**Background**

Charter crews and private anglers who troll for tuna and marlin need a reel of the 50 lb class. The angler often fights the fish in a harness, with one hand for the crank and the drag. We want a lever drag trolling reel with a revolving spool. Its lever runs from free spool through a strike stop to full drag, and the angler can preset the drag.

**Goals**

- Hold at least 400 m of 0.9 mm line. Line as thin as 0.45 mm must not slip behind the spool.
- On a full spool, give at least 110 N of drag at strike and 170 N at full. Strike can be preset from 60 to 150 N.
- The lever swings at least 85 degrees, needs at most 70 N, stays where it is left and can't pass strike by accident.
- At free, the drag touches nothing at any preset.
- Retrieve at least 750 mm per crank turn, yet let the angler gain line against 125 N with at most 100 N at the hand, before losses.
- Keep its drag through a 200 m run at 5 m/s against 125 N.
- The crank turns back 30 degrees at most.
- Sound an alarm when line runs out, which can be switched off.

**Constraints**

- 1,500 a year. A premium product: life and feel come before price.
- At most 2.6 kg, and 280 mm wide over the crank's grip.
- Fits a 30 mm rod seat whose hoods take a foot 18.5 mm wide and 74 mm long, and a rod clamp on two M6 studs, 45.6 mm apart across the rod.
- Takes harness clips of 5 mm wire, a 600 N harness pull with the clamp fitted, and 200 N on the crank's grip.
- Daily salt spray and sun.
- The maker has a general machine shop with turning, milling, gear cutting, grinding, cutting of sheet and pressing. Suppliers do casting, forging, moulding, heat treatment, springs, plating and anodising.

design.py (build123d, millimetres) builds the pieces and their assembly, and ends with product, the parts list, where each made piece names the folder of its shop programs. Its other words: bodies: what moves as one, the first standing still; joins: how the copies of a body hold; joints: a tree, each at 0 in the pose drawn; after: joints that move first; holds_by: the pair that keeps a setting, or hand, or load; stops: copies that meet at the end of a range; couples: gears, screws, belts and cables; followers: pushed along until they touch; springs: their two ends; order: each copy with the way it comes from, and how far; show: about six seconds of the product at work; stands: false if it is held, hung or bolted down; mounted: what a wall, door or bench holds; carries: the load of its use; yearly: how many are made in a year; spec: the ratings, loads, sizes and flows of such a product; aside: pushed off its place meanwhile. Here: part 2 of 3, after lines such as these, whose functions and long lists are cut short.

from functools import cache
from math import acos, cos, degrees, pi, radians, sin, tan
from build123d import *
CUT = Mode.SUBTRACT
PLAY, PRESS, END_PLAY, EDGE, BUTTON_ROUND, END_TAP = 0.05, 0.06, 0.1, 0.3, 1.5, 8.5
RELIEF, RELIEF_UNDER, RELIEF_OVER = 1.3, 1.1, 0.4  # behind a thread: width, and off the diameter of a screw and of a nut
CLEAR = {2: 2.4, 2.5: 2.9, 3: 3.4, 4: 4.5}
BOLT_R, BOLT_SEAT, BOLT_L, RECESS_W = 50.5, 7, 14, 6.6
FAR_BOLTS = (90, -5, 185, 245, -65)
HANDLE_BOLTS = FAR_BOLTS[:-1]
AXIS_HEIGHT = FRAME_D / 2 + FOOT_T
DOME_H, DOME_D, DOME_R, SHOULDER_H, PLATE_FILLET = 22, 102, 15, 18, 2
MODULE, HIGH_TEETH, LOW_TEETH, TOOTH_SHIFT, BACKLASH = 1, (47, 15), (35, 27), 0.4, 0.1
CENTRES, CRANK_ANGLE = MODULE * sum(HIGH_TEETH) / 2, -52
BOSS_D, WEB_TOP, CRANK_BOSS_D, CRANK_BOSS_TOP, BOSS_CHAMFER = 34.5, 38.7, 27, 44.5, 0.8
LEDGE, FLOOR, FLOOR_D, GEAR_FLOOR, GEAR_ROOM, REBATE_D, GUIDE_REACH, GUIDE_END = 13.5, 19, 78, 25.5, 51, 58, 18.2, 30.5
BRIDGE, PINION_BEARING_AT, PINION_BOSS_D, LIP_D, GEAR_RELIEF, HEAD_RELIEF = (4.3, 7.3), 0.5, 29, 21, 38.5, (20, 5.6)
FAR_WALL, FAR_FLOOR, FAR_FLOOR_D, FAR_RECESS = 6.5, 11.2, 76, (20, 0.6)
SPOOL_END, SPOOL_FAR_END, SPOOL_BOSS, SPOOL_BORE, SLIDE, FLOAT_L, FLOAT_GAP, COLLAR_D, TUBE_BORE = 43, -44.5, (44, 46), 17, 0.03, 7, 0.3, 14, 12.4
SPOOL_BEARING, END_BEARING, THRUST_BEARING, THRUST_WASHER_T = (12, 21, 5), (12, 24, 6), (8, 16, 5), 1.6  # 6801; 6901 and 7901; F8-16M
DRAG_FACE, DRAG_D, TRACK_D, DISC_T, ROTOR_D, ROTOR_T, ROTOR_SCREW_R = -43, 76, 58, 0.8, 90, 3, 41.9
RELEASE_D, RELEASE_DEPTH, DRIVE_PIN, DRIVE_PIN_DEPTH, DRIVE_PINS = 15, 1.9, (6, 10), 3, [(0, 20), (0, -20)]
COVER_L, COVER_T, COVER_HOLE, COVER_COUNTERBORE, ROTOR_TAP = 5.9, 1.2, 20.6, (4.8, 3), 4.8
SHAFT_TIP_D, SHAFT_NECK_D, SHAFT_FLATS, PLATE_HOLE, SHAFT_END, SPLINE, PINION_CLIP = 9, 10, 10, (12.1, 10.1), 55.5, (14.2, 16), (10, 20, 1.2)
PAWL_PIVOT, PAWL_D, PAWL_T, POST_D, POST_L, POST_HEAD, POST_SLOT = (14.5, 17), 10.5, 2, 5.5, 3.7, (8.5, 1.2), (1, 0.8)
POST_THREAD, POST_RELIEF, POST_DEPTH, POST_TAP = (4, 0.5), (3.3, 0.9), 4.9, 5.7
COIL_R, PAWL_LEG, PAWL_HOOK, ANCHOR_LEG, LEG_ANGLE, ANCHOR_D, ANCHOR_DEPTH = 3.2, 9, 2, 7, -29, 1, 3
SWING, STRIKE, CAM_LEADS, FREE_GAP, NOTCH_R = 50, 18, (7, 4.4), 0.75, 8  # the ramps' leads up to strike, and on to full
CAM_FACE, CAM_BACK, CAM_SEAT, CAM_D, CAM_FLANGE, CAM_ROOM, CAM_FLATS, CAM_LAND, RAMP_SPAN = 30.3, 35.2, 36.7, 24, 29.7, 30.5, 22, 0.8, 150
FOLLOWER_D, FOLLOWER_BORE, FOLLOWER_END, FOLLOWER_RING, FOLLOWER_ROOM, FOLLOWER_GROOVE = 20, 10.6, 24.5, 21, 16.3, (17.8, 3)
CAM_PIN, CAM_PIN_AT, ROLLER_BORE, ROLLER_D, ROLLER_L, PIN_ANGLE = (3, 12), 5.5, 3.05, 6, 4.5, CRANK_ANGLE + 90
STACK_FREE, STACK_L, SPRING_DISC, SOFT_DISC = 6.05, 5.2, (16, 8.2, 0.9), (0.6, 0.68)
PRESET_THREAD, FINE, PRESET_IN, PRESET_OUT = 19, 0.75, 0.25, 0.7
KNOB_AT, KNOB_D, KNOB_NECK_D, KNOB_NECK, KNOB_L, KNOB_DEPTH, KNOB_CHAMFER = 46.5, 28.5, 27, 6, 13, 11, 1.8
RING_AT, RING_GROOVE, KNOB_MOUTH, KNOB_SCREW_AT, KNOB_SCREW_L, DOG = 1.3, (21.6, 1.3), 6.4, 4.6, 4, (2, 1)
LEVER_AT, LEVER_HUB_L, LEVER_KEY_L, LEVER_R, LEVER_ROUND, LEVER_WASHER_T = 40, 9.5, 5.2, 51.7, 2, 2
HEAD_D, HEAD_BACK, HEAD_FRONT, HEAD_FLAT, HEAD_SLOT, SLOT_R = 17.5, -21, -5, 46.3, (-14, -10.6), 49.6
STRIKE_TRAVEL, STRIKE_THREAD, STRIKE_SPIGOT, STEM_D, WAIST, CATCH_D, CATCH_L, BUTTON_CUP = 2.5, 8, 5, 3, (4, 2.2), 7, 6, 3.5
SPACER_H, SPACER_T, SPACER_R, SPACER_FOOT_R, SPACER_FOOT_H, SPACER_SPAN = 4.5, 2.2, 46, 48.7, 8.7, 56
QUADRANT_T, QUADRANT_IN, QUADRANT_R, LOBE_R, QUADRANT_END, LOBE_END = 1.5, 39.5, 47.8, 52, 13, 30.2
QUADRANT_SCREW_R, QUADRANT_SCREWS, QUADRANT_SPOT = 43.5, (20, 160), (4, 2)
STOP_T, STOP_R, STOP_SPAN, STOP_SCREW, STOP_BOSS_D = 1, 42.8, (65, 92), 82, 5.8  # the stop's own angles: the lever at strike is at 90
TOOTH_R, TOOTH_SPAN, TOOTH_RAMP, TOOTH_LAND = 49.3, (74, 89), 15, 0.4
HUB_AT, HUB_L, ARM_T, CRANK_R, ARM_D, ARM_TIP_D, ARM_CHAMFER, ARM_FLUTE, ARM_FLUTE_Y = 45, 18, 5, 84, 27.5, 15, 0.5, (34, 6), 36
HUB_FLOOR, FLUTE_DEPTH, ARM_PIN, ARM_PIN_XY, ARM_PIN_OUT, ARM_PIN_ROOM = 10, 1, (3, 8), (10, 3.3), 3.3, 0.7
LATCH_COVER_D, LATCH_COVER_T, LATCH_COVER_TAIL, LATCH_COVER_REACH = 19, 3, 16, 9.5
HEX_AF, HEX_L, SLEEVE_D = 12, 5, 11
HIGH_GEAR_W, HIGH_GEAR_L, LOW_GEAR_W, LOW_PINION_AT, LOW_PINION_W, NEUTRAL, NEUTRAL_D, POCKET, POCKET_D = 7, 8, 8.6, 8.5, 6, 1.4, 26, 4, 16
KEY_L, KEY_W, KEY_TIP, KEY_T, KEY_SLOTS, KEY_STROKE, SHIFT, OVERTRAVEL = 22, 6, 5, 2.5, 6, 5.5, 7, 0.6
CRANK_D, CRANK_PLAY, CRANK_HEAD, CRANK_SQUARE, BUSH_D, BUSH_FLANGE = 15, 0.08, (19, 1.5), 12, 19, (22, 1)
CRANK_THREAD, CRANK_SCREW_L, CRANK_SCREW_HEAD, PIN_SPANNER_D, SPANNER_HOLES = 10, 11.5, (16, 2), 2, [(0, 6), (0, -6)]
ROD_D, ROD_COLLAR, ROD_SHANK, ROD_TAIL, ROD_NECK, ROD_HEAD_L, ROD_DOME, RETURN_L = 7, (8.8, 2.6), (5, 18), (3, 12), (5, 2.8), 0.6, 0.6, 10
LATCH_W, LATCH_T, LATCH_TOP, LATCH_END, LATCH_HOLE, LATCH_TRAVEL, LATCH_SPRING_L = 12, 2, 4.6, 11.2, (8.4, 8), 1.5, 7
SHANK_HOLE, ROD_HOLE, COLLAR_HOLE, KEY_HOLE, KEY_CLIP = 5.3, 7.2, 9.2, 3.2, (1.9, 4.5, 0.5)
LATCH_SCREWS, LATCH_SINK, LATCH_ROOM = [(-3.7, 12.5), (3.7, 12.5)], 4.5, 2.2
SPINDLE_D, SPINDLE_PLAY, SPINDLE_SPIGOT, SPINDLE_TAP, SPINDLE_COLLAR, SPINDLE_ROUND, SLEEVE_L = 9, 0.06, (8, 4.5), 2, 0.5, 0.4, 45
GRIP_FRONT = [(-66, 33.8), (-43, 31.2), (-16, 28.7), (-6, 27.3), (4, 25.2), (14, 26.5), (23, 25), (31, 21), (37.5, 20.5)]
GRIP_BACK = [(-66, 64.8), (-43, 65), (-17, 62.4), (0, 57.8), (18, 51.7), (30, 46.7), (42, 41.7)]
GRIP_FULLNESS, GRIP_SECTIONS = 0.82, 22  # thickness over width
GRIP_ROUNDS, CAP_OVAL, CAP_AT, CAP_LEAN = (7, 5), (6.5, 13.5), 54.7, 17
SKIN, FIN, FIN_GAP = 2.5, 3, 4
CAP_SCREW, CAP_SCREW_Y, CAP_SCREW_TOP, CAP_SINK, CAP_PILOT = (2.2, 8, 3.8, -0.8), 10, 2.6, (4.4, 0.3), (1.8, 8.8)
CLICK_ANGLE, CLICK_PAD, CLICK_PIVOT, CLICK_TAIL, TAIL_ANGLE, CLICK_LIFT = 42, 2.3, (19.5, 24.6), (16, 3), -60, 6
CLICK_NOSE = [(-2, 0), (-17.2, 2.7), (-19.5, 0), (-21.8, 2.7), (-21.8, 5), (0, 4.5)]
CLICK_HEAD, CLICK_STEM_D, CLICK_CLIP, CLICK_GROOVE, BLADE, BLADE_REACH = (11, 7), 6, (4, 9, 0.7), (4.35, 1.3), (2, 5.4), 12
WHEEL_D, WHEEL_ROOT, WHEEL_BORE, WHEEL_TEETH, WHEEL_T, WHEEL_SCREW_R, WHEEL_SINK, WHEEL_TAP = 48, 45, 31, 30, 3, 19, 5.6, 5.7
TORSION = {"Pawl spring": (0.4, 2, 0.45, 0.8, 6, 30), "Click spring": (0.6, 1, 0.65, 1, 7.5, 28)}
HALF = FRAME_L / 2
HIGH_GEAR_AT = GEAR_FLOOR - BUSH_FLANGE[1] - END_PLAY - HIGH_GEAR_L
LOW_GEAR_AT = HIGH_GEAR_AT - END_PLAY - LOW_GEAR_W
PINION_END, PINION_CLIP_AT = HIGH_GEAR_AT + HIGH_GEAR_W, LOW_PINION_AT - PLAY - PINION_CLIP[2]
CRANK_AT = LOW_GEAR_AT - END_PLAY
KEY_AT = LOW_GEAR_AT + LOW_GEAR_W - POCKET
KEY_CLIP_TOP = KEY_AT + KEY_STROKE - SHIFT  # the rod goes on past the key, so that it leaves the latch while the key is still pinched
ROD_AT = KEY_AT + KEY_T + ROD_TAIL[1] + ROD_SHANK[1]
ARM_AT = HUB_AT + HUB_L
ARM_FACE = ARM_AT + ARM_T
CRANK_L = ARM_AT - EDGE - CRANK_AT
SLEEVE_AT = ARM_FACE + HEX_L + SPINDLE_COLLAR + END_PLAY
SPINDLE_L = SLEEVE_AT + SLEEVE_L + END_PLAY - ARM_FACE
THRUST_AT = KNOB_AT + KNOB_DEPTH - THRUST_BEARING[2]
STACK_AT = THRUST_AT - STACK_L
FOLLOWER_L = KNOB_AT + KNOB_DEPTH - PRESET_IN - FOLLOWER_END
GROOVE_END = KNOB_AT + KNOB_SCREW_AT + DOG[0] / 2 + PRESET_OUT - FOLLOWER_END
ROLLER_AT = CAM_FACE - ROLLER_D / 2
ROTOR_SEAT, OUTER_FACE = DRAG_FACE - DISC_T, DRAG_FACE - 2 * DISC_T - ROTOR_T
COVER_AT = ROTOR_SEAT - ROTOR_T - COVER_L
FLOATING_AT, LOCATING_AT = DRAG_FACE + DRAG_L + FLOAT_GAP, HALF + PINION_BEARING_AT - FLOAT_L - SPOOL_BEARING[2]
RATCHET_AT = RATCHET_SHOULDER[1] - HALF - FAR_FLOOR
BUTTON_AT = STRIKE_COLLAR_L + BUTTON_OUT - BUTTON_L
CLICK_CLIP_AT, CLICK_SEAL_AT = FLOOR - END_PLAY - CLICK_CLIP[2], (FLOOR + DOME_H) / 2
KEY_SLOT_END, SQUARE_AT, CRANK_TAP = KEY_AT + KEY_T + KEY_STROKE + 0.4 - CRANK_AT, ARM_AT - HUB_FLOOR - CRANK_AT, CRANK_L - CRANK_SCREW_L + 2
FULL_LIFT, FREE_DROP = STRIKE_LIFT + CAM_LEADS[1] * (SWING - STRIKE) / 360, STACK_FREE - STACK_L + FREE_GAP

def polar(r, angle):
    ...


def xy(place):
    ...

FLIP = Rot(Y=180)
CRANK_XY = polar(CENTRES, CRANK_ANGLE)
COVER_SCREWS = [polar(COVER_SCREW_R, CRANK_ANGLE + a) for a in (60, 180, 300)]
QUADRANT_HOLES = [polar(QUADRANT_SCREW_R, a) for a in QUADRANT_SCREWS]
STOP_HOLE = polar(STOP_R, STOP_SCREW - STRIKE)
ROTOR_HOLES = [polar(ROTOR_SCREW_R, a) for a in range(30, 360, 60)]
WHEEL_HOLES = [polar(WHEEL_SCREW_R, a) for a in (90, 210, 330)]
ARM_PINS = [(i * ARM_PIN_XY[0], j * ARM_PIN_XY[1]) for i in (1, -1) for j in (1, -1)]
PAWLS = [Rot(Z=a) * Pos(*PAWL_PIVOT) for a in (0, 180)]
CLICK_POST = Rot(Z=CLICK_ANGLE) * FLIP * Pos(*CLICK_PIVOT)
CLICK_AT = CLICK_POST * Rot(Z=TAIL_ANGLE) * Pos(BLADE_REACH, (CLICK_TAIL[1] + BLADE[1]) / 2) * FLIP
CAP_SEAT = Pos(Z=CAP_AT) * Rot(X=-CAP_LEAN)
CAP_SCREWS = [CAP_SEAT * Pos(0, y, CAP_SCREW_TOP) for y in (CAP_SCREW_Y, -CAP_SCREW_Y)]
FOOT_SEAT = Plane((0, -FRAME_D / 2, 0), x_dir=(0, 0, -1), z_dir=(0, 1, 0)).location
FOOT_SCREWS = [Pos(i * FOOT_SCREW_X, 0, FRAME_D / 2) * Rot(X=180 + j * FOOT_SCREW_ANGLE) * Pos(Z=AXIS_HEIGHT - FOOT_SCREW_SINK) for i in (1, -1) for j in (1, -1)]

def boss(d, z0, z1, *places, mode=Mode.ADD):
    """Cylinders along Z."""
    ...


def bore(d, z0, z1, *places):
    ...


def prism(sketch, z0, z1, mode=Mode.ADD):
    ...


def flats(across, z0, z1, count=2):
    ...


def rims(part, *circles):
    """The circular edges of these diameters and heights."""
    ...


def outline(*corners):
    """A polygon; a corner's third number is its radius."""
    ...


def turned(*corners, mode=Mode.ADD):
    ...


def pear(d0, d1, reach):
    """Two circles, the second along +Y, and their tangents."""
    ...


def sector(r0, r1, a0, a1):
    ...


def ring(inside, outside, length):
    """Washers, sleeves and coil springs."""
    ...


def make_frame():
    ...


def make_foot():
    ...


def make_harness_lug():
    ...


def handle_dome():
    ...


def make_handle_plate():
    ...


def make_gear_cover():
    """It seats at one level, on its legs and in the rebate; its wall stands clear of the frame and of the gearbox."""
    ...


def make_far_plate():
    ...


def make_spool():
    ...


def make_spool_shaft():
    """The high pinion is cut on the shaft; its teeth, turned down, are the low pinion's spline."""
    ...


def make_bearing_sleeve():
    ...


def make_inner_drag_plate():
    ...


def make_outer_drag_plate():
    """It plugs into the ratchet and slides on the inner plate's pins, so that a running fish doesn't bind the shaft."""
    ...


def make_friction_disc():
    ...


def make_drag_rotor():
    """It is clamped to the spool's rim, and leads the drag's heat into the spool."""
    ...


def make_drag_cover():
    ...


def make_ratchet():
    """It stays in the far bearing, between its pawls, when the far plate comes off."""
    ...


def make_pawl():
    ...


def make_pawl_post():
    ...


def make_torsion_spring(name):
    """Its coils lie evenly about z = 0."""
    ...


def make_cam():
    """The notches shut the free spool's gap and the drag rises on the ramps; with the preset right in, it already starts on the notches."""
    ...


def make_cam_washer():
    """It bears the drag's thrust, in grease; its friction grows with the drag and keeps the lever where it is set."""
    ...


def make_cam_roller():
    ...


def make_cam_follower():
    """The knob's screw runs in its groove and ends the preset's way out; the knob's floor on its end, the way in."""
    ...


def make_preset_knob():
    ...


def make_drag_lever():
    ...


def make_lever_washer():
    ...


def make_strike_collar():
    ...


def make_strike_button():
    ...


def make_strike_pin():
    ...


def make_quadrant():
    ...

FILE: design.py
def stop_tooth():
    return sector(QUADRANT_R + END_PLAY, TOOTH_R, *TOOTH_SPAN)

def make_strike_stop():
    """Its tooth hangs over the quadrant's edge: a seat stops the pin at strike, and a ramp presses it aside on the way back from full."""
    with BuildPart() as p:
        prism(stop_tooth(), -QUADRANT_T, STOP_T)
        split(bisect_by=Plane(Rot(Z=TOOTH_SPAN[0]) * Pos(Z=STOP_T - TOOTH_LAND) * Rot(X=-TOOTH_RAMP)))
        bore(CATCH_D + 0.2, -QUADRANT_T, STOP_T, (0, LEVER_R))
        with BuildSketch() as s:
            add(sector(QUADRANT_IN + 0.5, QUADRANT_R + END_PLAY, *STOP_SPAN))
            fillet(s.vertices(), 2)
        extrude(amount=STOP_T)
        bore(CLEAR[2.5], 0, STOP_T, polar(STOP_R, STOP_SCREW))
    return p.part


def make_quadrant_spacer():
    with BuildPart() as p:
        with BuildSketch() as s:
            add(sector(QUADRANT_IN, SPACER_R, QUADRANT_END, SPACER_SPAN))
            add(sector(QUADRANT_IN, SPACER_FOOT_R, QUADRANT_END, LOBE_END - 1))
            fillet(s.vertices().sort_by(Axis.Y)[:2], 3)
        extrude(amount=SPACER_FOOT_H, dir=(0, 0, -1))
        prism(sector(QUADRANT_IN + 2, SPACER_R - 2, QUADRANT_SCREWS[0] + 5, SPACER_SPAN - 3), -SPACER_FOOT_H, -SPACER_T, CUT)
        draft(p.faces().filter_by(Plane.XY, reverse=True), Plane.XY, -1)
        mirror(about=Plane.YZ)
        prism(sector(QUADRANT_IN + 0.2, SPACER_R - 0.2, SPACER_SPAN - 1, 181 - SPACER_SPAN), -SPACER_T, 0)
        with Locations((*STOP_HOLE, -SPACER_FOOT_H / 2)):
            Cone(STOP_BOSS_D / 2 - 0.15, STOP_BOSS_D / 2, SPACER_FOOT_H)
        add(Pos(Z=-DOME_H - SPACER_H) * handle_dome(), mode=CUT)
        bore(CLEAR[3], -SPACER_FOOT_H, 0, *QUADRANT_HOLES)
        bore(CLEAR[2.5], -SPACER_FOOT_H, 0, STOP_HOLE)
    return p.part


# Gears and crank

def gear_outline(teeth, first, shift=0):
    """Involute teeth of 20 degrees, the first at this angle."""
    pitch = MODULE * teeth / 2
    base, root, tip = pitch * cos(radians(20)), pitch + MODULE * (shift - 1.25), pitch + MODULE * (shift + 1)
    start = max(base, root)

    def half(r):
        involute = lambda at: tan(acos(base / at)) - acos(base / at)
        return degrees((MODULE * (pi / 2 + 2 * shift * tan(radians(20))) - BACKLASH) / 2 / pitch + involute(pitch) - involute(r))

    with BuildSketch() as s:
        with BuildLine(mode=Mode.PRIVATE) as tooth:
            for side in (1, -1):
                ThreePointArc([polar(r, side * half(r)) for r in (start, (start + tip) / 2, tip)])
                if root < base:
                    Line(polar(root, side * half(base)), polar(base, side * half(base)))
            CenterArc((0, 0), tip, -half(tip), 2 * half(tip))
            CenterArc((0, 0), root, half(start), 360 / teeth - 2 * half(start))
        make_face([Rot(Z=first + 360 * k / teeth) * e for k in range(teeth) for e in tooth.edges()])
    return s.sketch


def key_slots():
    with BuildSketch() as s, PolarLocations(0, KEY_SLOTS // 2, 90, 180):
        SlotOverall(NEUTRAL_D - 0.5, KEY_TIP + 0.3)
    return s.sketch


def key_pockets(face, way):
    """A main gear runs on a whole bore; in its face, the key turns freely in a recess and drives in the pockets under it."""
    bore(CRANK_D, face, face + way * LOW_GEAR_W)
    bore(POCKET_D, face, face + way * POCKET)
    bore(NEUTRAL_D, face, face + way * NEUTRAL)
    prism(key_slots(), face, face + way * POCKET, CUT)


def make_high_gear():
    with BuildPart() as p:
        prism(gear_outline(HIGH_TEETH[0], CRANK_ANGLE + 180 + 180 / HIGH_TEETH[0], -TOOTH_SHIFT), 0, HIGH_GEAR_W)
        boss(BUSH_FLANGE[0], 0, HIGH_GEAR_L)
        key_pockets(0, 1)
    return p.part


def make_low_gear():
    with BuildPart() as p:
        prism(gear_outline(LOW_TEETH[0], CRANK_ANGLE + 180 + 180 / LOW_TEETH[0]), 0, LOW_GEAR_W)
        key_pockets(LOW_GEAR_W, -1)
    return p.part


def spline_hole():
    with BuildSketch() as s:
        add(gear_outline(HIGH_TEETH[1], CRANK_ANGLE, TOOTH_SHIFT + 0.15))
        Circle((SPLINE[1] + PLAY) / 2, mode=Mode.INTERSECT)
        Circle(SPLINE[0] / 2)
    return s.sketch


def make_low_pinion():
    with BuildPart() as p:
        prism(gear_outline(LOW_TEETH[1], CRANK_ANGLE), 0, LOW_PINION_W)
        prism(spline_hole(), 0, LOW_PINION_W, CUT)
    return p.part

def make_crank_bush():
    length = ARM_AT - HUB_FLOOR - END_PLAY - GEAR_FLOOR
    with BuildPart() as p:
        boss(BUSH_FLANGE[0], -BUSH_FLANGE[1], 0)
        boss(BUSH_D + PRESS, 0, length)  # knurled next to the flange
        chamfer(rims(p, (BUSH_D + PRESS, length)), 0.5)
        bore(CRANK_D, -BUSH_FLANGE[1], length)
    return p.part


def make_crank_shaft():
    end, rod = CRANK_L, ROD_AT - CRANK_AT
    with BuildPart() as p:
        boss(CRANK_HEAD[0], -CRANK_HEAD[1], 0)
        boss(CRANK_D - CRANK_PLAY, 0, end)
        flats(CRANK_SQUARE - PLAY, SQUARE_AT, end, 4)
        bore(SHANK_HOLE, -CRANK_HEAD[1], end)
        bore(ROD_HOLE, rod - RETURN_L, end)
        bore(COLLAR_HOLE, rod - OVERTRAVEL, end)
        bore(CRANK_THREAD, CRANK_TAP, end)
        with Locations((0, 0, KEY_SLOT_END)):
            Box(KEY_W + 0.3, KEY_L, KEY_L, align=(Align.CENTER, Align.CENTER, Align.MAX), mode=CUT)
    return p.part


def make_shift_key():
    with BuildPart() as p:
        with BuildSketch() as s:
            Rectangle(KEY_W, CRANK_D - 1.5)
            chamfer(s.vertices(), (KEY_W - KEY_TIP) / 2)
            Rectangle(KEY_TIP, KEY_L)
            fillet(s.vertices(), 0.5)
        extrude(amount=KEY_T)
        bore(KEY_HOLE, 0, KEY_T)
    return p.part


def make_shift_rod():
    clip, latch = KEY_CLIP_TOP - ROD_AT, ARM_FACE - ROD_AT
    top = latch + ROD_NECK[1] + ROD_HEAD_L
    with BuildPart() as p:
        with BuildSketch(Plane.XZ):
            with BuildLine():
                dome = TangentArc((0, top + ROD_DOME), (ROD_D / 2, top), tangent=(1, 0))
                Polyline(dome @ 1, (ROD_D / 2, top - ROD_HEAD_L), (0, top - ROD_HEAD_L), dome @ 0)
            make_face()
        revolve(axis=Axis.Z)
        boss(ROD_NECK[0], latch, top)
        boss(ROD_D, 0, latch)
        boss(ROD_COLLAR[0], 0, ROD_COLLAR[1])
        boss(ROD_SHANK[0], -ROD_SHANK[1], 0)
        boss(ROD_TAIL[0], clip, 0)
        boss(KEY_CLIP[0], clip - KEY_CLIP[2] - PLAY, clip)  # groove for a DIN 6799 1.9 clip
        boss(ROD_TAIL[0], clip - 2, clip - KEY_CLIP[2] - PLAY)
    return p.part


def make_crank_hub():
    with BuildPart() as p:
        boss(CRANK_BOSS_D, 0, HUB_L)
        chamfer(p.edges().filter_by(GeomType.CIRCLE), EDGE)
        bore(BUSH_D + 1, 0, HUB_L - HUB_FLOOR)
        Box(CRANK_SQUARE, CRANK_SQUARE, 2 * HUB_L, mode=CUT)
        bore(ARM_PIN[0] - 0.02, HUB_L + ARM_PIN_OUT - ARM_PIN[1] - ARM_PIN_ROOM, HUB_L, *ARM_PINS)
    return p.part


def make_crank_arm():
    """It slips onto the four dowels that are pressed into the hub, and the crank screw clamps it there."""
    with BuildPart() as p:
        prism(pear(ARM_D, ARM_TIP_D, CRANK_R), 0, ARM_T)
        chamfer(p.edges().filter_by(Plane.XY), ARM_CHAMFER)
        with BuildSketch(), Locations((0, ARM_FLUTE_Y)):
            SlotOverall(*ARM_FLUTE, rotation=90)
        extrude(amount=FLUTE_DEPTH, mode=CUT)
        bore(ARM_PIN[0] + SLIDE, 0, ARM_PIN_OUT + ARM_PIN_ROOM, *ARM_PINS)
        bore(CRANK_THREAD + 0.2, 0, ARM_T)
        bore(CRANK_SCREW_HEAD[0] + 0.5, ARM_T - CRANK_SCREW_HEAD[1] - END_PLAY, ARM_T)
        bore(SPINDLE_SPIGOT[0], 0, ARM_T, (0, CRANK_R))
        bore(2, 0, ARM_T, *LATCH_SCREWS)
    return p.part


def make_crank_screw():
    with BuildPart() as p:
        boss(CRANK_SCREW_HEAD[0], 0, CRANK_SCREW_HEAD[1])
        boss(CRANK_THREAD - RELIEF_UNDER, -RELIEF, 0)
        boss(CRANK_THREAD, -CRANK_SCREW_L, -RELIEF)
        chamfer(rims(p, (CRANK_THREAD, -CRANK_SCREW_L)), 0.5)
        bore(ROD_HOLE, -CRANK_SCREW_L, CRANK_SCREW_HEAD[1])
        bore(PIN_SPANNER_D, 0, CRANK_SCREW_HEAD[1], *SPANNER_HOLES)
    return p.part


def make_latch():
    with BuildPart() as p:
        with BuildSketch() as s:
            with Locations((0, LATCH_TOP)):
                RectangleRounded(LATCH_W, 2 * LATCH_END, 2, align=(Align.CENTER, Align.MAX))
            Circle(LATCH_END, mode=Mode.INTERSECT)
            fillet(s.vertices().group_by(Axis.Y)[0], 1)
            with Locations((0, (ROD_NECK[0] - LATCH_HOLE[0]) / 2)):
                SlotOverall(*LATCH_HOLE, rotation=90, mode=CUT)
        extrude(amount=LATCH_T)
    return p.part


def make_latch_cover():
    with BuildPart() as p:
        prism(pear(LATCH_COVER_D, LATCH_COVER_TAIL, LATCH_COVER_REACH), 0, LATCH_COVER_T)
        fillet(p.edges().group_by(Axis.Z)[-1], 1)
        with BuildSketch():
            for width, end, radius in ((LATCH_W + 0.3, LATCH_TRAVEL, 1.6), (2.4, LATCH_SPRING_L + 0.3, 0.8)):
                with Locations((0, LATCH_TOP + end)):
                    RectangleRounded(width, LATCH_COVER_D, radius, align=(Align.CENTER, Align.MAX))
        extrude(amount=LATCH_ROOM, mode=CUT)
        bore(ROD_D + 0.5, 0, LATCH_COVER_T)
        with Locations(*[(x, y, LATCH_COVER_T) for x, y in LATCH_SCREWS]):
            CounterSinkHole(CLEAR[2] / 2, LATCH_SINK / 2, counter_sink_angle=90)
    return p.part


# Grip

def make_grip_spindle():
    corner = HEX_AF / 2 + 1
    with BuildPart() as p:
        turned((0, 0), (HEX_AF / 2 - EDGE, 0), (corner, 0.9), (corner, HEX_L - 0.9), (HEX_AF / 2 - EDGE, HEX_L), (0, HEX_L))
        with BuildSketch():
            RegularPolygon(HEX_AF / 2, 6, major_radius=False)
        extrude(amount=HEX_L, mode=Mode.INTERSECT)
        boss(SPINDLE_SPIGOT[0] - PLAY, -SPINDLE_SPIGOT[1], 0)
        boss(SLEEVE_D, HEX_L, HEX_L + SPINDLE_COLLAR)
        boss(SPINDLE_D - SPINDLE_PLAY, HEX_L, SPINDLE_L)
        fillet(rims(p, (SPINDLE_D - SPINDLE_PLAY, HEX_L + SPINDLE_COLLAR)), SPINDLE_ROUND)
        bore(5, -SPINDLE_SPIGOT[1], SPINDLE_TAP)
        bore(5, SPINDLE_L - END_TAP, SPINDLE_L)
    return p.part


def make_grip_sleeve():
    with BuildPart() as p:
        add(ring(SPINDLE_D, SLEEVE_D, SLEEVE_L))  # knurled where the core is moulded on
        chamfer(rims(p, (SPINDLE_D, 0)), EDGE)
    return p.part


@cache
def grip_body(inset=0):
    """Ellipses between the finger side and the palm side."""
    with BuildLine():
        sides = [Spline([(0, y, z) for y, z in points]) for points in (GRIP_FRONT, GRIP_BACK)]
    with BuildPart() as p:
        for k in range(GRIP_SECTIONS + 1):
            front, back = [side @ ((inset + (side.length - 2 * inset) * k / GRIP_SECTIONS) / side.length) for side in sides]
            half = (back - front).length / 2
            with BuildSketch(Plane((front + back) / 2, x_dir=(1, 0, 0), z_dir=(back - front).cross(Vector(1, 0, 0)))):
                Ellipse(GRIP_FULLNESS * half - inset, half - inset)
        loft()
        for end, radius in zip((0, -1), GRIP_ROUNDS):
            fillet(p.faces().filter_by(GeomType.PLANE).sort_by(Axis.Y)[end].edges(), radius - inset)
    return p.part


def cap_oval(start, end):
    """The cap's outline, between two heights over its leaning seat."""
    seat = Plane(CAP_SEAT)
    with BuildPart() as p:
        with BuildSketch():
            Ellipse(*CAP_OVAL)
        extrude(amount=2 * CAP_AT)
        split(bisect_by=seat.offset(start))
        split(bisect_by=seat.offset(end), keep=Keep.BOTTOM)
    return p.part


def screw_well():
    """A drafted hole down to the sleeve's end."""
    with BuildPart() as p:
        turned((0, SLEEVE_L), (SLEEVE_D / 2, SLEEVE_L), (SLEEVE_D / 2 + 0.2, SLEEVE_L + 20), (0, SLEEVE_L + 20))
    return p.part


@cache
def solid_core():
    """A web with drafted fins, bosses round the sleeve and the screws, and a seat for the cap."""
    with BuildPart() as p:
        add(grip_body(SKIN))
        with BuildPart(mode=CUT):
            with BuildSketch(Plane.YZ.offset(FIN / 2)):
                with Locations(*[(side * (SLEEVE_D / 2 + FIN + FIN_GAP / 2 + k * (FIN + FIN_GAP)), SLEEVE_L) for side, count in ((1, 4), (-1, 8)) for k in range(count)]):
                    Rectangle(FIN_GAP, 2 * SLEEVE_L)
            extrude(amount=15, taper=-1)
            with BuildSketch(Plane.YZ.offset(SLEEVE_D / 2 + 2)), Locations((0, SLEEVE_L)):
                Rectangle(SLEEVE_D, 2 * SLEEVE_L)
            extrude(amount=15, taper=-1)
            mirror(about=Plane.YZ)
        add(cap_oval(-SKIN, 0))
        boss(2 * SKIN, -CAP_PILOT[1] - 1.5, 0, *CAP_SCREWS)
        add(cap_oval(0, 10), mode=CUT)
    return p.part


def make_grip_core():
    with BuildPart() as p:
        add(solid_core())
        bore(SLEEVE_D, 0, SLEEVE_L)
        add(screw_well(), mode=CUT)
        bore(CAP_PILOT[0], -CAP_PILOT[1], 0, *CAP_SCREWS)
    return p.part


def make_grip():
    with BuildPart() as p:
        add(grip_body())
        add(cap_oval(0, 10), mode=CUT)
        add(solid_core(), mode=CUT)
        bore(SLEEVE_D, 0, SLEEVE_L)
    return p.part


def make_grip_cap():
    with BuildPart() as p:
        add(cap_oval(0, 10))
        add(grip_body(), mode=Mode.INTERSECT)
        with Locations(*CAP_SCREWS), Locations((0, 0, CAP_SINK[1])):
            CounterSinkHole(CLEAR[2] / 2, CAP_SINK[0] / 2, counter_sink_angle=90)
    return p.part


# Clicker

def make_click_wheel():
    with BuildPart() as p:
        prism(outline(*[polar((WHEEL_ROOT, WHEEL_D)[k % 2] / 2, 180 * k / WHEEL_TEETH) for k in range(2 * WHEEL_TEETH)]), 0, WHEEL_T)
        bore(WHEEL_BORE, 0, WHEEL_T)
        with Locations(*[(x, y, WHEEL_T) for x, y in WHEEL_HOLES]):
            CounterSinkHole(CLEAR[2.5] / 2, WHEEL_SINK / 2, counter_sink_angle=90)
    return p.part


def make_click_pawl():
    """A rocker whose nose rides over the wheel's teeth, either way round."""
    with BuildPart() as p:
        with BuildSketch():
            Circle(PAWL_D / 2)
            add(outline(*CLICK_NOSE))
            Rectangle(*CLICK_TAIL, rotation=TAIL_ANGLE, align=(Align.MIN, Align.CENTER))
            Circle(POST_D / 2 + 0.1, mode=CUT)
        extrude(amount=PAWL_T)
    return p.part


def make_click_button():
    """Its blade, end on, holds the pawl off the wheel; a quarter turn snaps over the blade's corner and lets the pawl in."""
    clip, seal, blade = [z - DOME_H for z in (CLICK_CLIP_AT, CLICK_SEAL_AT, CLICK_PAD)]
    with BuildPart() as p:
        boss(CLICK_STEM_D - PLAY, blade, 0)
        add(Pos(Z=clip - PLAY) * ring(CLICK_CLIP[0], CLICK_STEM_D, CLICK_CLIP[2] + PLAY), mode=CUT)  # groove for a DIN 6799 4 clip
        add(Pos(Z=seal - CLICK_GROOVE[1] / 2) * ring(CLICK_GROOVE[0], CLICK_STEM_D, CLICK_GROOVE[1]), mode=CUT)
        with Locations((0, 0, blade)):
            Box(*BLADE, 2 * CLICK_PAD)
        boss(CLICK_HEAD[0], 0, CLICK_HEAD[1])  # knurled
        fillet(rims(p, CLICK_HEAD), BUTTON_ROUND)
    return p.part


# Coil springs: wire, outside diameter, active coils, free and fitted length
SPRINGS = {"Release spring": (1.2, RELEASE_D, 2, 16.5, DRAG_FACE - OUTER_FACE + RELEASE_DEPTH), "Float spring": (1, 14.6, 2, 13, FLOAT_L),
           "Return spring": (0.6, 6.8, 7, 22, RETURN_L), "Key spring": (0.4, 4.6, 9, 17.5, ROD_TAIL[1]), "Latch spring": (0.25, 2, 10, 9.5, LATCH_SPRING_L),
           "Strike spring": (0.5, CATCH_D, 3, 9.5, STRIKE_TRAVEL + BUTTON_CUP)}


def make_spring(name):
    wire, outside, _, _, fitted = SPRINGS[name]
    return ring(outside - 2 * wire, outside, fitted)


# Standard parts

def make_screw(d, length, head_d, head_h, key=0):
    """A domed head, or with a negative height a countersunk one; a hexagon socket, or without a key a slot."""
    top = max(head_h, 0)
    with BuildPart() as p:
        with BuildSketch(Plane.XZ):
            with BuildLine():
                if head_h > 0:
                    dome = RadiusArc((head_d / 2, head_h / 6), (head_d / 4.5, head_h), -0.6 * head_d)
                    Polyline(dome @ 1, (0, head_h), (0, 0), (head_d / 2, 0), dome @ 0)
                else:
                    Polyline((0, 0), (0, head_h), (d / 2, head_h), (head_d / 2, 0), close=True)
            make_face()
        revolve(axis=Axis.Z)
        boss(d, -length, 0)
        with BuildSketch(Plane.XY.offset(top)):
            RegularPolygon(key / 2, 6, major_radius=False) if key else Rectangle(head_d, d / 4)
        extrude(amount=-0.6 * abs(head_h), mode=CUT)
    return p.part


def make_socket_screw(d, length, head_d, key):
    with BuildPart() as p:
        boss(head_d, 0, d)
        boss(d, -length, 0)
        with BuildSketch(Plane.XY.offset(d)):
            RegularPolygon(key / 2, 6, major_radius=False)
        extrude(amount=-0.55 * d, mode=CUT)
    return p.part


def make_set_screw(length, dog=None):
    with BuildPart() as p:
        boss(3, -length, 0)
        if dog:
            add(Pos(Z=-length) * ring(dog[0], 4, dog[1]), mode=CUT)
        with BuildSketch():
            RegularPolygon(0.75, 6, major_radius=False)
        extrude(amount=-2, mode=CUT)
    return p.part


def make_bearing(inside, outside, width):
    """The inner ring, and the outer ring with its shields."""
    race = inside + 0.32 * (outside - inside)
    with BuildPart() as p:
        boss(outside, 0, width)
        bore(outside - 0.3 * (outside - inside), 0, width)
        boss(outside, 0.3, width - 0.3)
        bore(race + 0.1, 0, width)
    return ring(inside, race, width), p.part


def make_thrust_bearing():
    """The shaft's washer, and the housing's washer with the caged balls."""
    inside, outside, width = THRUST_BEARING
    with BuildPart() as p:
        boss(outside - 0.6, THRUST_WASHER_T, width)
        boss(outside, width - THRUST_WASHER_T, width)
        bore(inside + 0.2, 0, width)
    return ring(inside, outside, THRUST_WASHER_T), p.part


def make_clip(groove, outside, thickness):
    with BuildPart() as p:
        add(ring(groove, outside, thickness))
        Box(outside, 0.8 * groove, outside, align=(Align.MIN, Align.CENTER, Align.CENTER), mode=CUT)
    return p.part


def make_pin(d, length):
    with BuildPart() as p:
        boss(d, 0, length)
        chamfer(p.edges().filter_by(GeomType.CIRCLE), EDGE)
    return p.part


def make_disc_springs():
    """Five cones, rim to rim and bore to bore."""
    outer, inner, stiff = SPRING_DISC[0] / 2, SPRING_DISC[1] / 2, STACK_L - SOFT_DISC[1]

    def cone(t, z0, z1):
        turned((inner, z0), (inner + EDGE, z0), (outer, z1 - t), (outer, z1), (outer - EDGE, z1), (inner, z0 + t))

    with BuildPart() as p:
        cone(SPRING_DISC[2], 0, stiff / 4)
        mirror(about=Plane.XY.offset(stiff / 4))
        mirror(about=Plane.XY.offset(stiff / 2))
        cone(SOFT_DISC[0], stiff, STACK_L)
    return p.part


def make_o_ring(inside):
    with BuildPart() as p:
        Torus(inside / 2 + 0.5, 0.5)
    return p.part


# Places in the product
MIDDLE = Plane((0, 0, AXIS_HEIGHT), x_dir=(0, -1, 0), z_dir=(-1, 0, 0)).location
HANDLE, FAR = MIDDLE * Pos(Z=HALF), MIDDLE * Pos(Z=-HALF)
CRANK, CLICK, LEVER = HANDLE * Pos(*CRANK_XY), HANDLE * CLICK_AT, HANDLE * Pos(Z=LEVER_AT)
SPINDLE, HEAD, QUADRANT = CRANK * Pos(Y=CRANK_R), LEVER * Pos(0, LEVER_R, HEAD_FRONT), HANDLE * Pos(Z=DOME_H + SPACER_H)
GRIP, KNOB = SPINDLE * Pos(Z=SLEEVE_AT), HANDLE * Pos(Z=KNOB_AT)
PINS = [HANDLE * Pos(Z=ROLLER_AT) * Rot(Z=PIN_ANGLE + a) * Rot(Y=90) for a in (0, 180)]
POSTS = [*[FAR * at * Pos(Z=-FAR_FLOOR) for at in PAWLS], HANDLE * Pos(Z=CLICK_PAD) * CLICK_POST]
COILS = [at * Pos(Z=(END_PLAY + PAWL_T + POST_L) / 2) * Rot(Z=angle) for at, angle in zip(POSTS, (LEG_ANGLE, LEG_ANGLE, 90))]
SEATS = {"Release spring": MIDDLE * Pos(Z=OUTER_FACE - RELEASE_DEPTH), "Float spring": HANDLE * Pos(Z=PINION_BEARING_AT - FLOAT_L),
         "Return spring": CRANK * Pos(Z=ROD_AT - RETURN_L), "Key spring": CRANK * Pos(Z=KEY_AT + KEY_T),
         "Latch spring": CRANK * Pos(0, LATCH_TOP, ARM_FACE + 1.1) * Rot(X=-90), "Strike spring": HEAD * Pos(Z=BUTTON_AT - STRIKE_TRAVEL)}

if __name__ == "__main__":
    lug, pawl, pawl_spring, post = make_harness_lug(), make_pawl(), make_torsion_spring("Pawl spring"), make_pawl_post()
    lining, roller = make_friction_disc(), make_cam_roller()
    (spool_inner, spool_outer), (end_inner, end_outer), (thrust_inner, thrust_outer) = make_bearing(*SPOOL_BEARING), make_bearing(*END_BEARING), make_thrust_bearing()
    long_screw, foot_screw, rotor_screw = make_screw(3, BOLT_L, 5.7, 1.65, 2), make_screw(4, 12, 8.96, -2.48, 2.5), make_socket_screw(2.5, 10, 4.5, 2)
    wheel_screw, latch_screw, cap_screw = make_screw(2.5, 8, WHEEL_SINK, -1.55, 1.5), make_screw(2, 6, 4.48, -1.24, 1.3), make_screw(*CAP_SCREW)
    drive_pin, cam_pin, arm_pin = make_pin(*DRIVE_PIN), make_pin(*CAM_PIN), make_pin(*ARM_PIN)
    spool_bearings, far_bearing = [MIDDLE * Pos(Z=z) for z in (LOCATING_AT, FLOATING_AT)], FAR * Pos(Z=-FAR_FLOOR - END_BEARING[2])
    assembly = Compound(children=[
        MIDDLE * make_frame(),  # Frame-1
        MIDDLE * FOOT_SEAT * make_foot(),  # Foot-1
        *[MIDDLE * FOOT_SEAT * at * foot_screw for at in FOOT_SCREWS],  # Foot screw
        HANDLE * make_handle_plate(),  # Handle plate-1
        FAR * make_far_plate(),  # Far plate-1
        *[side * lug for side in (HANDLE, FAR * FLIP)],  # Harness lug
        *[HANDLE * Pos(*polar(BOLT_R, a), BOLT_SEAT) * long_screw for a in HANDLE_BOLTS],  # Plate screw
        *[FAR * Pos(*polar(BOLT_R, a), -BOLT_SEAT) * FLIP * long_screw for a in FAR_BOLTS],  # Plate screw
        HANDLE * make_gear_cover(),  # Gear cover-1
        *[HANDLE * Pos(*at, BRIDGE[0]) * FLIP * long_screw for at in COVER_SCREWS],  # Cover screw
        HANDLE * Pos(Z=PINION_BEARING_AT) * end_inner,  # Pinion bearing inner-1
        HANDLE * Pos(Z=PINION_BEARING_AT) * end_outer,  # Pinion bearing outer-1
        SEATS["Float spring"] * make_spring("Float spring"),  # Float spring-1
        MIDDLE * make_spool(),  # Spool-1
        MIDDLE * make_spool_shaft(),  # Spool shaft-1
        *[at * spool_inner for at in spool_bearings],  # Spool bearing inner
        *[at * spool_outer for at in spool_bearings],  # Spool bearing outer
        MIDDLE * Pos(Z=FLOATING_AT + SPOOL_BEARING[2]) * make_bearing_sleeve(),  # Bearing sleeve-1
        MIDDLE * Pos(Z=DRAG_FACE) * make_inner_drag_plate(),  # Inner drag plate-1
        *[MIDDLE * Pos(*at, DRAG_FACE + DRIVE_PIN_DEPTH) * FLIP * drive_pin for at in DRIVE_PINS],  # Drive pin
        MIDDLE * Pos(Z=OUTER_FACE) * FLIP * make_outer_drag_plate(),  # Outer drag plate-1
        *[MIDDLE * Pos(Z=z) * lining for z in (ROTOR_SEAT, OUTER_FACE)],  # Friction disc
        SEATS["Release spring"] * make_spring("Release spring"),  # Release spring-1
        MIDDLE * Pos(Z=ROTOR_SEAT - ROTOR_T) * make_drag_rotor(),  # Drag rotor-1
        MIDDLE * Pos(Z=COVER_AT) * make_drag_cover(),  # Drag cover-1
        *[MIDDLE * Pos(*at, COVER_AT + COVER_COUNTERBORE[1]) * FLIP * rotor_screw for at in ROTOR_HOLES],  # Rotor screw
        MIDDLE * Pos(Z=RATCHET_AT) * make_ratchet(),  # Ratchet-1
        far_bearing * end_inner,  # Far bearing inner-1
        far_bearing * end_outer,  # Far bearing outer-1
        *[at * Pos(Z=END_PLAY) * pawl for at in POSTS[:2]],  # Pawl
        *[at * pawl_spring for at in COILS[:2]],  # Pawl spring
        *[at * post for at in POSTS],  # Pawl post
        HANDLE * Pos(Z=LOW_PINION_AT) * make_low_pinion(),  # Low pinion-1
        HANDLE * Pos(Z=PINION_CLIP_AT) * Rot(Z=90) * make_clip(*PINION_CLIP),  # Pinion clip-1
        HANDLE * Pos(Z=STACK_AT) * make_disc_springs(),  # Disc springs-1
        HANDLE * Pos(Z=THRUST_AT) * thrust_inner,  # Thrust bearing inner-1
        HANDLE * Pos(Z=THRUST_AT) * thrust_outer,  # Thrust bearing outer-1
        HANDLE * Pos(Z=FOLLOWER_END) * Rot(Z=PIN_ANGLE - 90) * make_cam_follower(),  # Cam follower-1
        *[at * Pos(Z=CAM_PIN_AT) * cam_pin for at in PINS],  # Cam pin
        *[at * Pos(Z=FOLLOWER_D / 2 + END_PLAY) * roller for at in PINS],  # Cam roller
        HANDLE * Pos(Z=CAM_FACE) * Rot(Z=-90) * make_cam(),  # Cam-1
        HANDLE * Pos(Z=CAM_BACK) * make_cam_washer(),  # Cam washer-1
        KNOB * make_preset_knob(),  # Preset knob-1
        KNOB * Pos(Z=RING_AT) * make_o_ring(FOLLOWER_D),  # Knob seal-1
        KNOB * Pos(DOG[1] - KNOB_SCREW_L - FOLLOWER_D / 2 - PLAY, 0, KNOB_SCREW_AT) * Rot(Y=-90) * make_set_screw(KNOB_SCREW_L, DOG),  # Knob screw-1
        LEVER * make_drag_lever(),  # Drag lever-1
        LEVER * Pos(-CAM_FLATS / 2 - 5, 0, LEVER_KEY_L / 2) * Rot(Y=-90) * make_set_screw(5),  # Set screw-1
        HANDLE * Pos(Z=(WEB_TOP + LEVER_AT - LEVER_WASHER_T) / 2) * make_lever_washer(),  # Lever washer-1
        HEAD * make_strike_collar(),  # Strike collar-1
        HEAD * Pos(Z=BUTTON_AT) * make_strike_button(),  # Strike button-1
        HEAD * Pos(Z=-STRIKE_SPIGOT) * make_strike_pin(),  # Strike pin-1
        SEATS["Strike spring"] * make_spring("Strike spring"),  # Strike spring-1
        QUADRANT * make_quadrant_spacer(),  # Quadrant spacer-1
        QUADRANT * make_quadrant(),  # Quadrant-1
        *[QUADRANT * Pos(*at, QUADRANT_T) * long_screw for at in QUADRANT_HOLES],  # Quadrant screw
        QUADRANT * Pos(Z=QUADRANT_T) * Rot(Z=-STRIKE) * make_strike_stop(),  # Strike stop-1
        QUADRANT * Pos(*STOP_HOLE, QUADRANT_T + STOP_T) * make_screw(2.5, BOLT_L, 4.7, 1.5, 1.5),  # Stop screw-1
        CRANK * Pos(Z=GEAR_FLOOR) * make_crank_bush(),  # Crank bush-1
        CRANK * Pos(Z=CRANK_AT) * make_crank_shaft(),  # Crank shaft-1
        CRANK * Pos(Z=LOW_GEAR_AT) * make_low_gear(),  # Low gear-1
        CRANK * Pos(Z=HIGH_GEAR_AT) * make_high_gear(),  # High gear-1
        CRANK * Pos(Z=KEY_AT) * make_shift_key(),  # Shift key-1
        CRANK * Pos(Z=KEY_CLIP_TOP - KEY_CLIP[2]) * Rot(Z=90) * make_clip(*KEY_CLIP),  # Key clip-1
        CRANK * Pos(Z=ROD_AT) * make_shift_rod(),  # Shift rod-1
        SEATS["Key spring"] * make_spring("Key spring"),  # Key spring-1
        SEATS["Return spring"] * make_spring("Return spring"),  # Return spring-1
        CRANK * Pos(Z=HUB_AT) * make_crank_hub(),  # Crank hub-1
        *[CRANK * Pos(*at, ARM_AT + ARM_PIN_OUT - ARM_PIN[1]) * arm_pin for at in ARM_PINS],  # Arm pin
        CRANK * Pos(Z=ARM_AT) * make_crank_arm(),  # Crank arm-1
        CRANK * Pos(Z=ARM_FACE - CRANK_SCREW_HEAD[1] - END_PLAY) * make_crank_screw(),  # Crank screw-1
        CRANK * Pos(Z=ARM_FACE) * make_latch(),  # Latch-1
        SEATS["Latch spring"] * make_spring("Latch spring"),  # Latch spring-1
        CRANK * Pos(Z=ARM_FACE) * make_latch_cover(),  # Latch cover-1
        *[CRANK * Pos(*at, ARM_FACE + LATCH_COVER_T) * latch_screw for at in LATCH_SCREWS],  # Latch screw
        SPINDLE * Pos(Z=ARM_FACE) * Rot(Z=20) * make_grip_spindle(),  # Grip spindle-1
        SPINDLE * Pos(Z=ARM_AT) * FLIP * Rot(Z=90) * make_screw(5, 6, 12, 4),  # Spindle screw-1
        GRIP * make_grip_sleeve(),  # Grip sleeve-1
        SPINDLE * Pos(Z=ARM_FACE + SPINDLE_L) * ring(5.3, 10, 1),  # End washer-1
        SPINDLE * Pos(Z=ARM_FACE + SPINDLE_L + 1) * make_screw(5, 8, 9.5, 2.75, 3),  # End screw-1
        GRIP * make_grip_core(),  # Grip core-1
        GRIP * make_grip(),  # Grip-1
        GRIP * make_grip_cap(),  # Grip cap-1
        *[GRIP * at * cap_screw for at in CAP_SCREWS],  # Cap screw
        MIDDLE * Pos(Z=SPOOL_BOSS[1]) * make_click_wheel(),  # Click wheel-1
        *[MIDDLE * Pos(*at, SPOOL_BOSS[1] + WHEEL_T) * wheel_screw for at in WHEEL_HOLES],  # Wheel screw
        CLICK * Pos(Z=DOME_H) * make_click_button(),  # Click button-1
        CLICK * Pos(Z=CLICK_SEAL_AT) * make_o_ring(4),  # Click seal-1
        HANDLE * Pos(*xy(CLICK_AT), CLICK_CLIP_AT) * Rot(Z=180) * make_clip(*CLICK_CLIP),  # Click clip-1
        POSTS[2] * Pos(Z=END_PLAY) * make_click_pawl(),  # Click pawl-1
        COILS[2] * make_torsion_spring("Click spring"),  # Click spring-1
    ])


def point(place, x=0, y=0, z=0):
    return list((place * Pos(x, y, z)).position)


def copies(name, *numbers):
    return [f"{name}-{n}" for n in numbers]


def put(way, travel, *names):
    return {"put": list(names), "from": way, "travel": travel}


def each(way, travel, *names):
    return [put(way, travel, name) for name in names]


def bearing(name, n=1):
    return f"{name} bearing outer-{n}", f"{name} bearing inner-{n}"


def torsion(name, n, at, pawl):
    _, coils, pitch, _, anchor, _ = TORSION[name]
    half = coils * pitch / 2
    return {"copy": f"{name}-{n}", "from": ["frame", point(at, ANCHOR_LEG, -COIL_R, half - anchor)], "to": [pawl, point(at, -PAWL_LEG, -COIL_R, -half - PAWL_HOOK)]}


def thread(male, d, pitch, z0, z1, x=0, y=0):
    return [{"male": male, "d": d, "pitch": pitch, "from": [x, y, z0], "to": [x, y, z1]}]


OUT, IN, UP, DOWN, FRONT, REAR = [-1, 0, 0], [1, 0, 0], [0, 0, 1], [0, 0, -1], [0, -1, 0], [0, 1, 0]
MADE = {
    ("aluminium 6061-T6", "gold"): ["Frame", "Handle plate", "Far plate", "Gear cover", "Spool", "Drag cover", "Drag lever"],
    ("aluminium 6061-T6", "aluminium"): ["Preset knob", "Crank hub", "Crank arm", "Drag rotor"],
    ("stainless steel 316", "stainless steel"): [
        "Foot", "Harness lug", "Bearing sleeve", "Inner drag plate", "Outer drag plate", "Strike collar", "Strike button", "Strike pin", "Quadrant", "Strike stop",
        "Shift rod", "Latch", "Latch cover", "Crank screw", "Grip spindle", "Click button"],
    ("stainless steel 420", "stainless steel"): [  # hardened; all of these run in grease, under cover
        "Spool shaft", "Crank shaft", "Cam", "Cam roller", "Ratchet", "Shift key", "Low pinion", "Low gear", "High gear", "Click wheel", "Click pawl",
        "Pawl post"],
    ("stainless spring steel 301", "stainless steel"): [*SPRINGS, *TORSION, "Pawl"],
    ("phosphor bronze", "bronze"): ["Cam follower", "Cam washer", "Crank bush"],
    ("phosphor bronze", "nickel"): ["Grip sleeve"],
    ("fabric", "black plastic"): ["Friction disc"],  # woven carbon cloth, bonded to its plate with a high-temperature epoxy
    ("foam", "black rubber"): ["Lever washer"],
    ("acetal (POM)", "black plastic"): ["Quadrant spacer"],
    ("PA6-GF30", "black plastic"): ["Grip core"],
    ("TPE", "#1e2424 plastic"): ["Grip"],
    ("ASA", "#c8c8cc plastic"): ["Grip cap"]}
BOUGHT = {  # all screws in metal, the made ones too, go in with thread locker
    "Foot screw": "ISO10642 M4x12", "Plate screw": "ISO7380 M3x14", "Quadrant screw": "ISO7380 M3x14", "Cover screw": "ISO7380 M3x14", "Stop screw": "ISO7380 M2.5x14",
    "Wheel screw": "ISO10642 M2.5x8", "Rotor screw": "ISO4762 M2.5x10", "Latch screw": "ISO10642 M2x6", "End screw": "ISO7380 M5x8", "End washer": "ISO7089 M5",
    "Set screw": "ISO4026 M3x5", "Knob screw": "ISO 4028 dog point set screw M3x4", "Spindle screw": "slotted truss head screw M5x6",
    "Cap screw": "countersunk screw for plastics 2.2x8", "Drive pin": "ISO2338 6x10", "Arm pin": "ISO2338 3x8"}
BOUGHT_SPRINGY = {"Pinion clip": "DIN6799 10", "Key clip": "DIN6799 1.9", "Click clip": "DIN6799 4", "Disc springs": "stack of disc springs DIN 2093, 4 A16 and 1 B16"}

BEARINGS = {"Spool": "BEARING 6801", "Pinion": "BEARING 6901", "Far": "angular contact ball bearing 7901 A5, 12x24x6", "Thrust": "thrust ball bearing F8-16M, 8x16x5"}
BOUGHT_HARD = {
    "Cam pin": "ISO 8734 C1 hardened dowel pin 3x12", **{f"{name} bearing {half}": size for name, size in BEARINGS.items() for half in ("inner", "outer")}}
THREADS = {  # knob and strike collar are hollow caps, on four to five turns of fine thread
    "Spindle screw": thread(True, 5, 0.8, 0, -6), "Cap screw": thread(True, CAP_SCREW[0], -1, CAP_SCREW[3], -CAP_SCREW[1]), "Knob screw": thread(True, 3, 0.5, 0, DOG[1] - KNOB_SCREW_L),
    "Pawl post": thread(True, *POST_THREAD, -POST_RELIEF[1], -POST_DEPTH), "Gear cover": thread(False, *POST_THREAD, CLICK_PAD, BRIDGE[1], *xy(CLICK_POST)),
    "Far plate": [hole for at in PAWLS for hole in thread(False, *POST_THREAD, -FAR_FLOOR, -FAR_FLOOR - POST_TAP, *xy(at))],
    "Cam follower": thread(True, PRESET_THREAD, FINE, GROOVE_END, FOLLOWER_L), "Preset knob": thread(False, PRESET_THREAD, FINE, KNOB_MOUTH, KNOB_DEPTH - RELIEF),
    "Strike collar": thread(True, STRIKE_THREAD, FINE, -RELIEF, -STRIKE_SPIGOT), "Drag lever": thread(False, STRIKE_THREAD, FINE, HEAD_FRONT, HEAD_FRONT - STRIKE_SPIGOT - 1.2, 0, LEVER_R),
    "Crank screw": thread(True, CRANK_THREAD, FINE, -RELIEF, -CRANK_SCREW_L), "Crank shaft": thread(False, CRANK_THREAD, FINE, CRANK_L, CRANK_TAP)}
PIECES = {name: {"folder": name.lower().replace(" ", "_"), "material": material, "finish": finish} for (material, finish), names in MADE.items() for name in names}
PIECES |= {name: {"bought": size, "material": f"stainless {grade}", "finish": "stainless steel"}
           for grade, parts in (("steel 316", BOUGHT), ("spring steel 301", BOUGHT_SPRINGY), ("steel 420", BOUGHT_HARD)) for name, size in parts.items()}
PIECES |= {name: PIECES[name] | {"threads": threads} for name, threads in THREADS.items()}
PIECES |= {name: PIECES[name] | {"flexible": True} for name in TORSION}
PIECES |= {name: {"bought": size, "material": "rubber NBR"} for name, size in (("Knob seal", "ORING 20x1"), ("Click seal", "ORING 4x1"))}
PRESET_ENDS, RELAX, ROTOR_SCREWS = [360 * way / FINE for way in (-PRESET_OUT, PRESET_IN)], STACK_FREE - STACK_L, copies("Rotor screw", *range(1, 7))

product = {
    "name": "Two-speed lever drag trolling reel",
    "yearly": 1500,
    "pieces": PIECES,
    "bodies": {
        "frame": ["Frame-1"],
        "lever": ["Drag lever-1", "Cam-1", "Set screw-1", "Strike collar-1", "Strike spring-1"],
        "strike button": ["Strike button-1", "Strike pin-1"],
        "follower": ["Cam follower-1", *copies("Cam pin", 1, 2)], "roller 1": ["Cam roller-1"], "roller 2": ["Cam roller-2"],
        "knob": ["Preset knob-1", "Knob seal-1", "Knob screw-1"],
        "thrust": ["Thrust bearing outer-1"], "race": ["Thrust bearing inner-1"], "pinion race": ["Pinion bearing inner-1"],
        "shaft": ["Spool shaft-1", "Low pinion-1", "Pinion clip-1", "Inner drag plate-1", "Friction disc-1", "Disc springs-1", "Release spring-1", *copies("Drive pin", 1, 2)],
        "outer plate": ["Outer drag plate-1", "Friction disc-2", "Ratchet-1", "Far bearing inner-1"],
        "float": ["Bearing sleeve-1", "Float spring-1", *copies("Spool bearing inner", 1, 2)],
        "spool": ["Spool-1", "Drag rotor-1", "Drag cover-1", *ROTOR_SCREWS, "Click wheel-1", *copies("Wheel screw", 1, 2, 3), *copies("Spool bearing outer", 1, 2)],
        "pawl 1": ["Pawl-1"], "pawl 2": ["Pawl-2"],
        "crank": ["Crank shaft-1", "Crank hub-1", "Crank arm-1", *copies("Arm pin", 1, 2, 3, 4), "Crank screw-1", "Latch cover-1", "Latch spring-1", "Return spring-1",
                  *copies("Latch screw", 1, 2), "Grip spindle-1", "Spindle screw-1", "End washer-1", "End screw-1"],
        "shift rod": ["Shift rod-1", "Key spring-1", "Key clip-1"], "key": ["Shift key-1"],
        "latch": ["Latch-1"], "low gear": ["Low gear-1"], "high gear": ["High gear-1"],
        "grip": ["Grip sleeve-1", "Grip core-1", "Grip-1", "Grip cap-1", *copies("Cap screw", 1, 2)],
        "clicker": ["Click button-1", "Click seal-1", "Click clip-1"], "click pawl": ["Click pawl-1"]},
    "joins": [
        ["Crank bush-1", "Handle plate-1", "press"], ["Strike pin-1", "Strike button-1", "press"], ["Pinion bearing outer-1", "Gear cover-1", "press"],
        ["Far bearing outer-1", "Far plate-1", "press"], ["Ratchet-1", "Far bearing inner-1", "press"], ["Spool bearing outer-1", "Spool-1", "press"],
        ["Friction disc-1", "Inner drag plate-1", "glue"], ["Friction disc-2", "Outer drag plate-1", "glue"],
        ["Grip core-1", "Grip sleeve-1", "overmould"], ["Grip-1", "Grip core-1", "overmould"], ["Grip-1", "Grip sleeve-1", "overmould"],
        *[[pin, "Cam follower-1", "press"] for pin in copies("Cam pin", 1, 2)], *[[pin, "Inner drag plate-1", "press"] for pin in copies("Drive pin", 1, 2)],
        *[[pin, "Crank hub-1", "press"] for pin in copies("Arm pin", 1, 2, 3, 4)]],
    "joints": [
        # The button is pressed only to pass strike toward full
        {"name": "lever", "type": "hinge", "on": "frame", "moves": "lever", "at": point(LEVER), "axis": IN, "range": [-SWING, SWING], "after": {"strike button": STRIKE_TRAVEL},
         "holds_by": ["Lever washer-1", "Drag lever-1"]},
        {"name": "strike button", "type": "slide", "on": "lever", "moves": "strike button", "at": point(HEAD), "axis": IN, "range": [0, STRIKE_TRAVEL]},
        {"name": "lift", "type": "slide", "on": "frame", "moves": "follower", "at": point(LEVER), "axis": IN, "range": [-FREE_DROP, FULL_LIFT]},
        *[{"name": f"roller {n}", "type": "hinge", "on": "follower", "moves": f"roller {n}", "at": point(at, z=CAM_D / 2), "axis": list(Plane(at).z_dir)} for n, at in enumerate(PINS, 1)],
        {"name": "preset", "type": "screw", "on": "follower", "moves": "knob", "at": point(KNOB), "axis": IN, "pitch": FINE, "range": PRESET_ENDS,
         "holds_by": ["Knob seal-1", "Cam follower-1"]},
        {"name": "thrust", "type": "slide", "on": "follower", "moves": "thrust", "at": point(HANDLE, z=THRUST_AT), "axis": IN, "range": [-PRESET_OUT, PRESET_IN]},
        {"name": "shaft", "type": "hinge", "on": "thrust", "moves": "race", "at": point(HANDLE, z=THRUST_AT), "axis": IN},
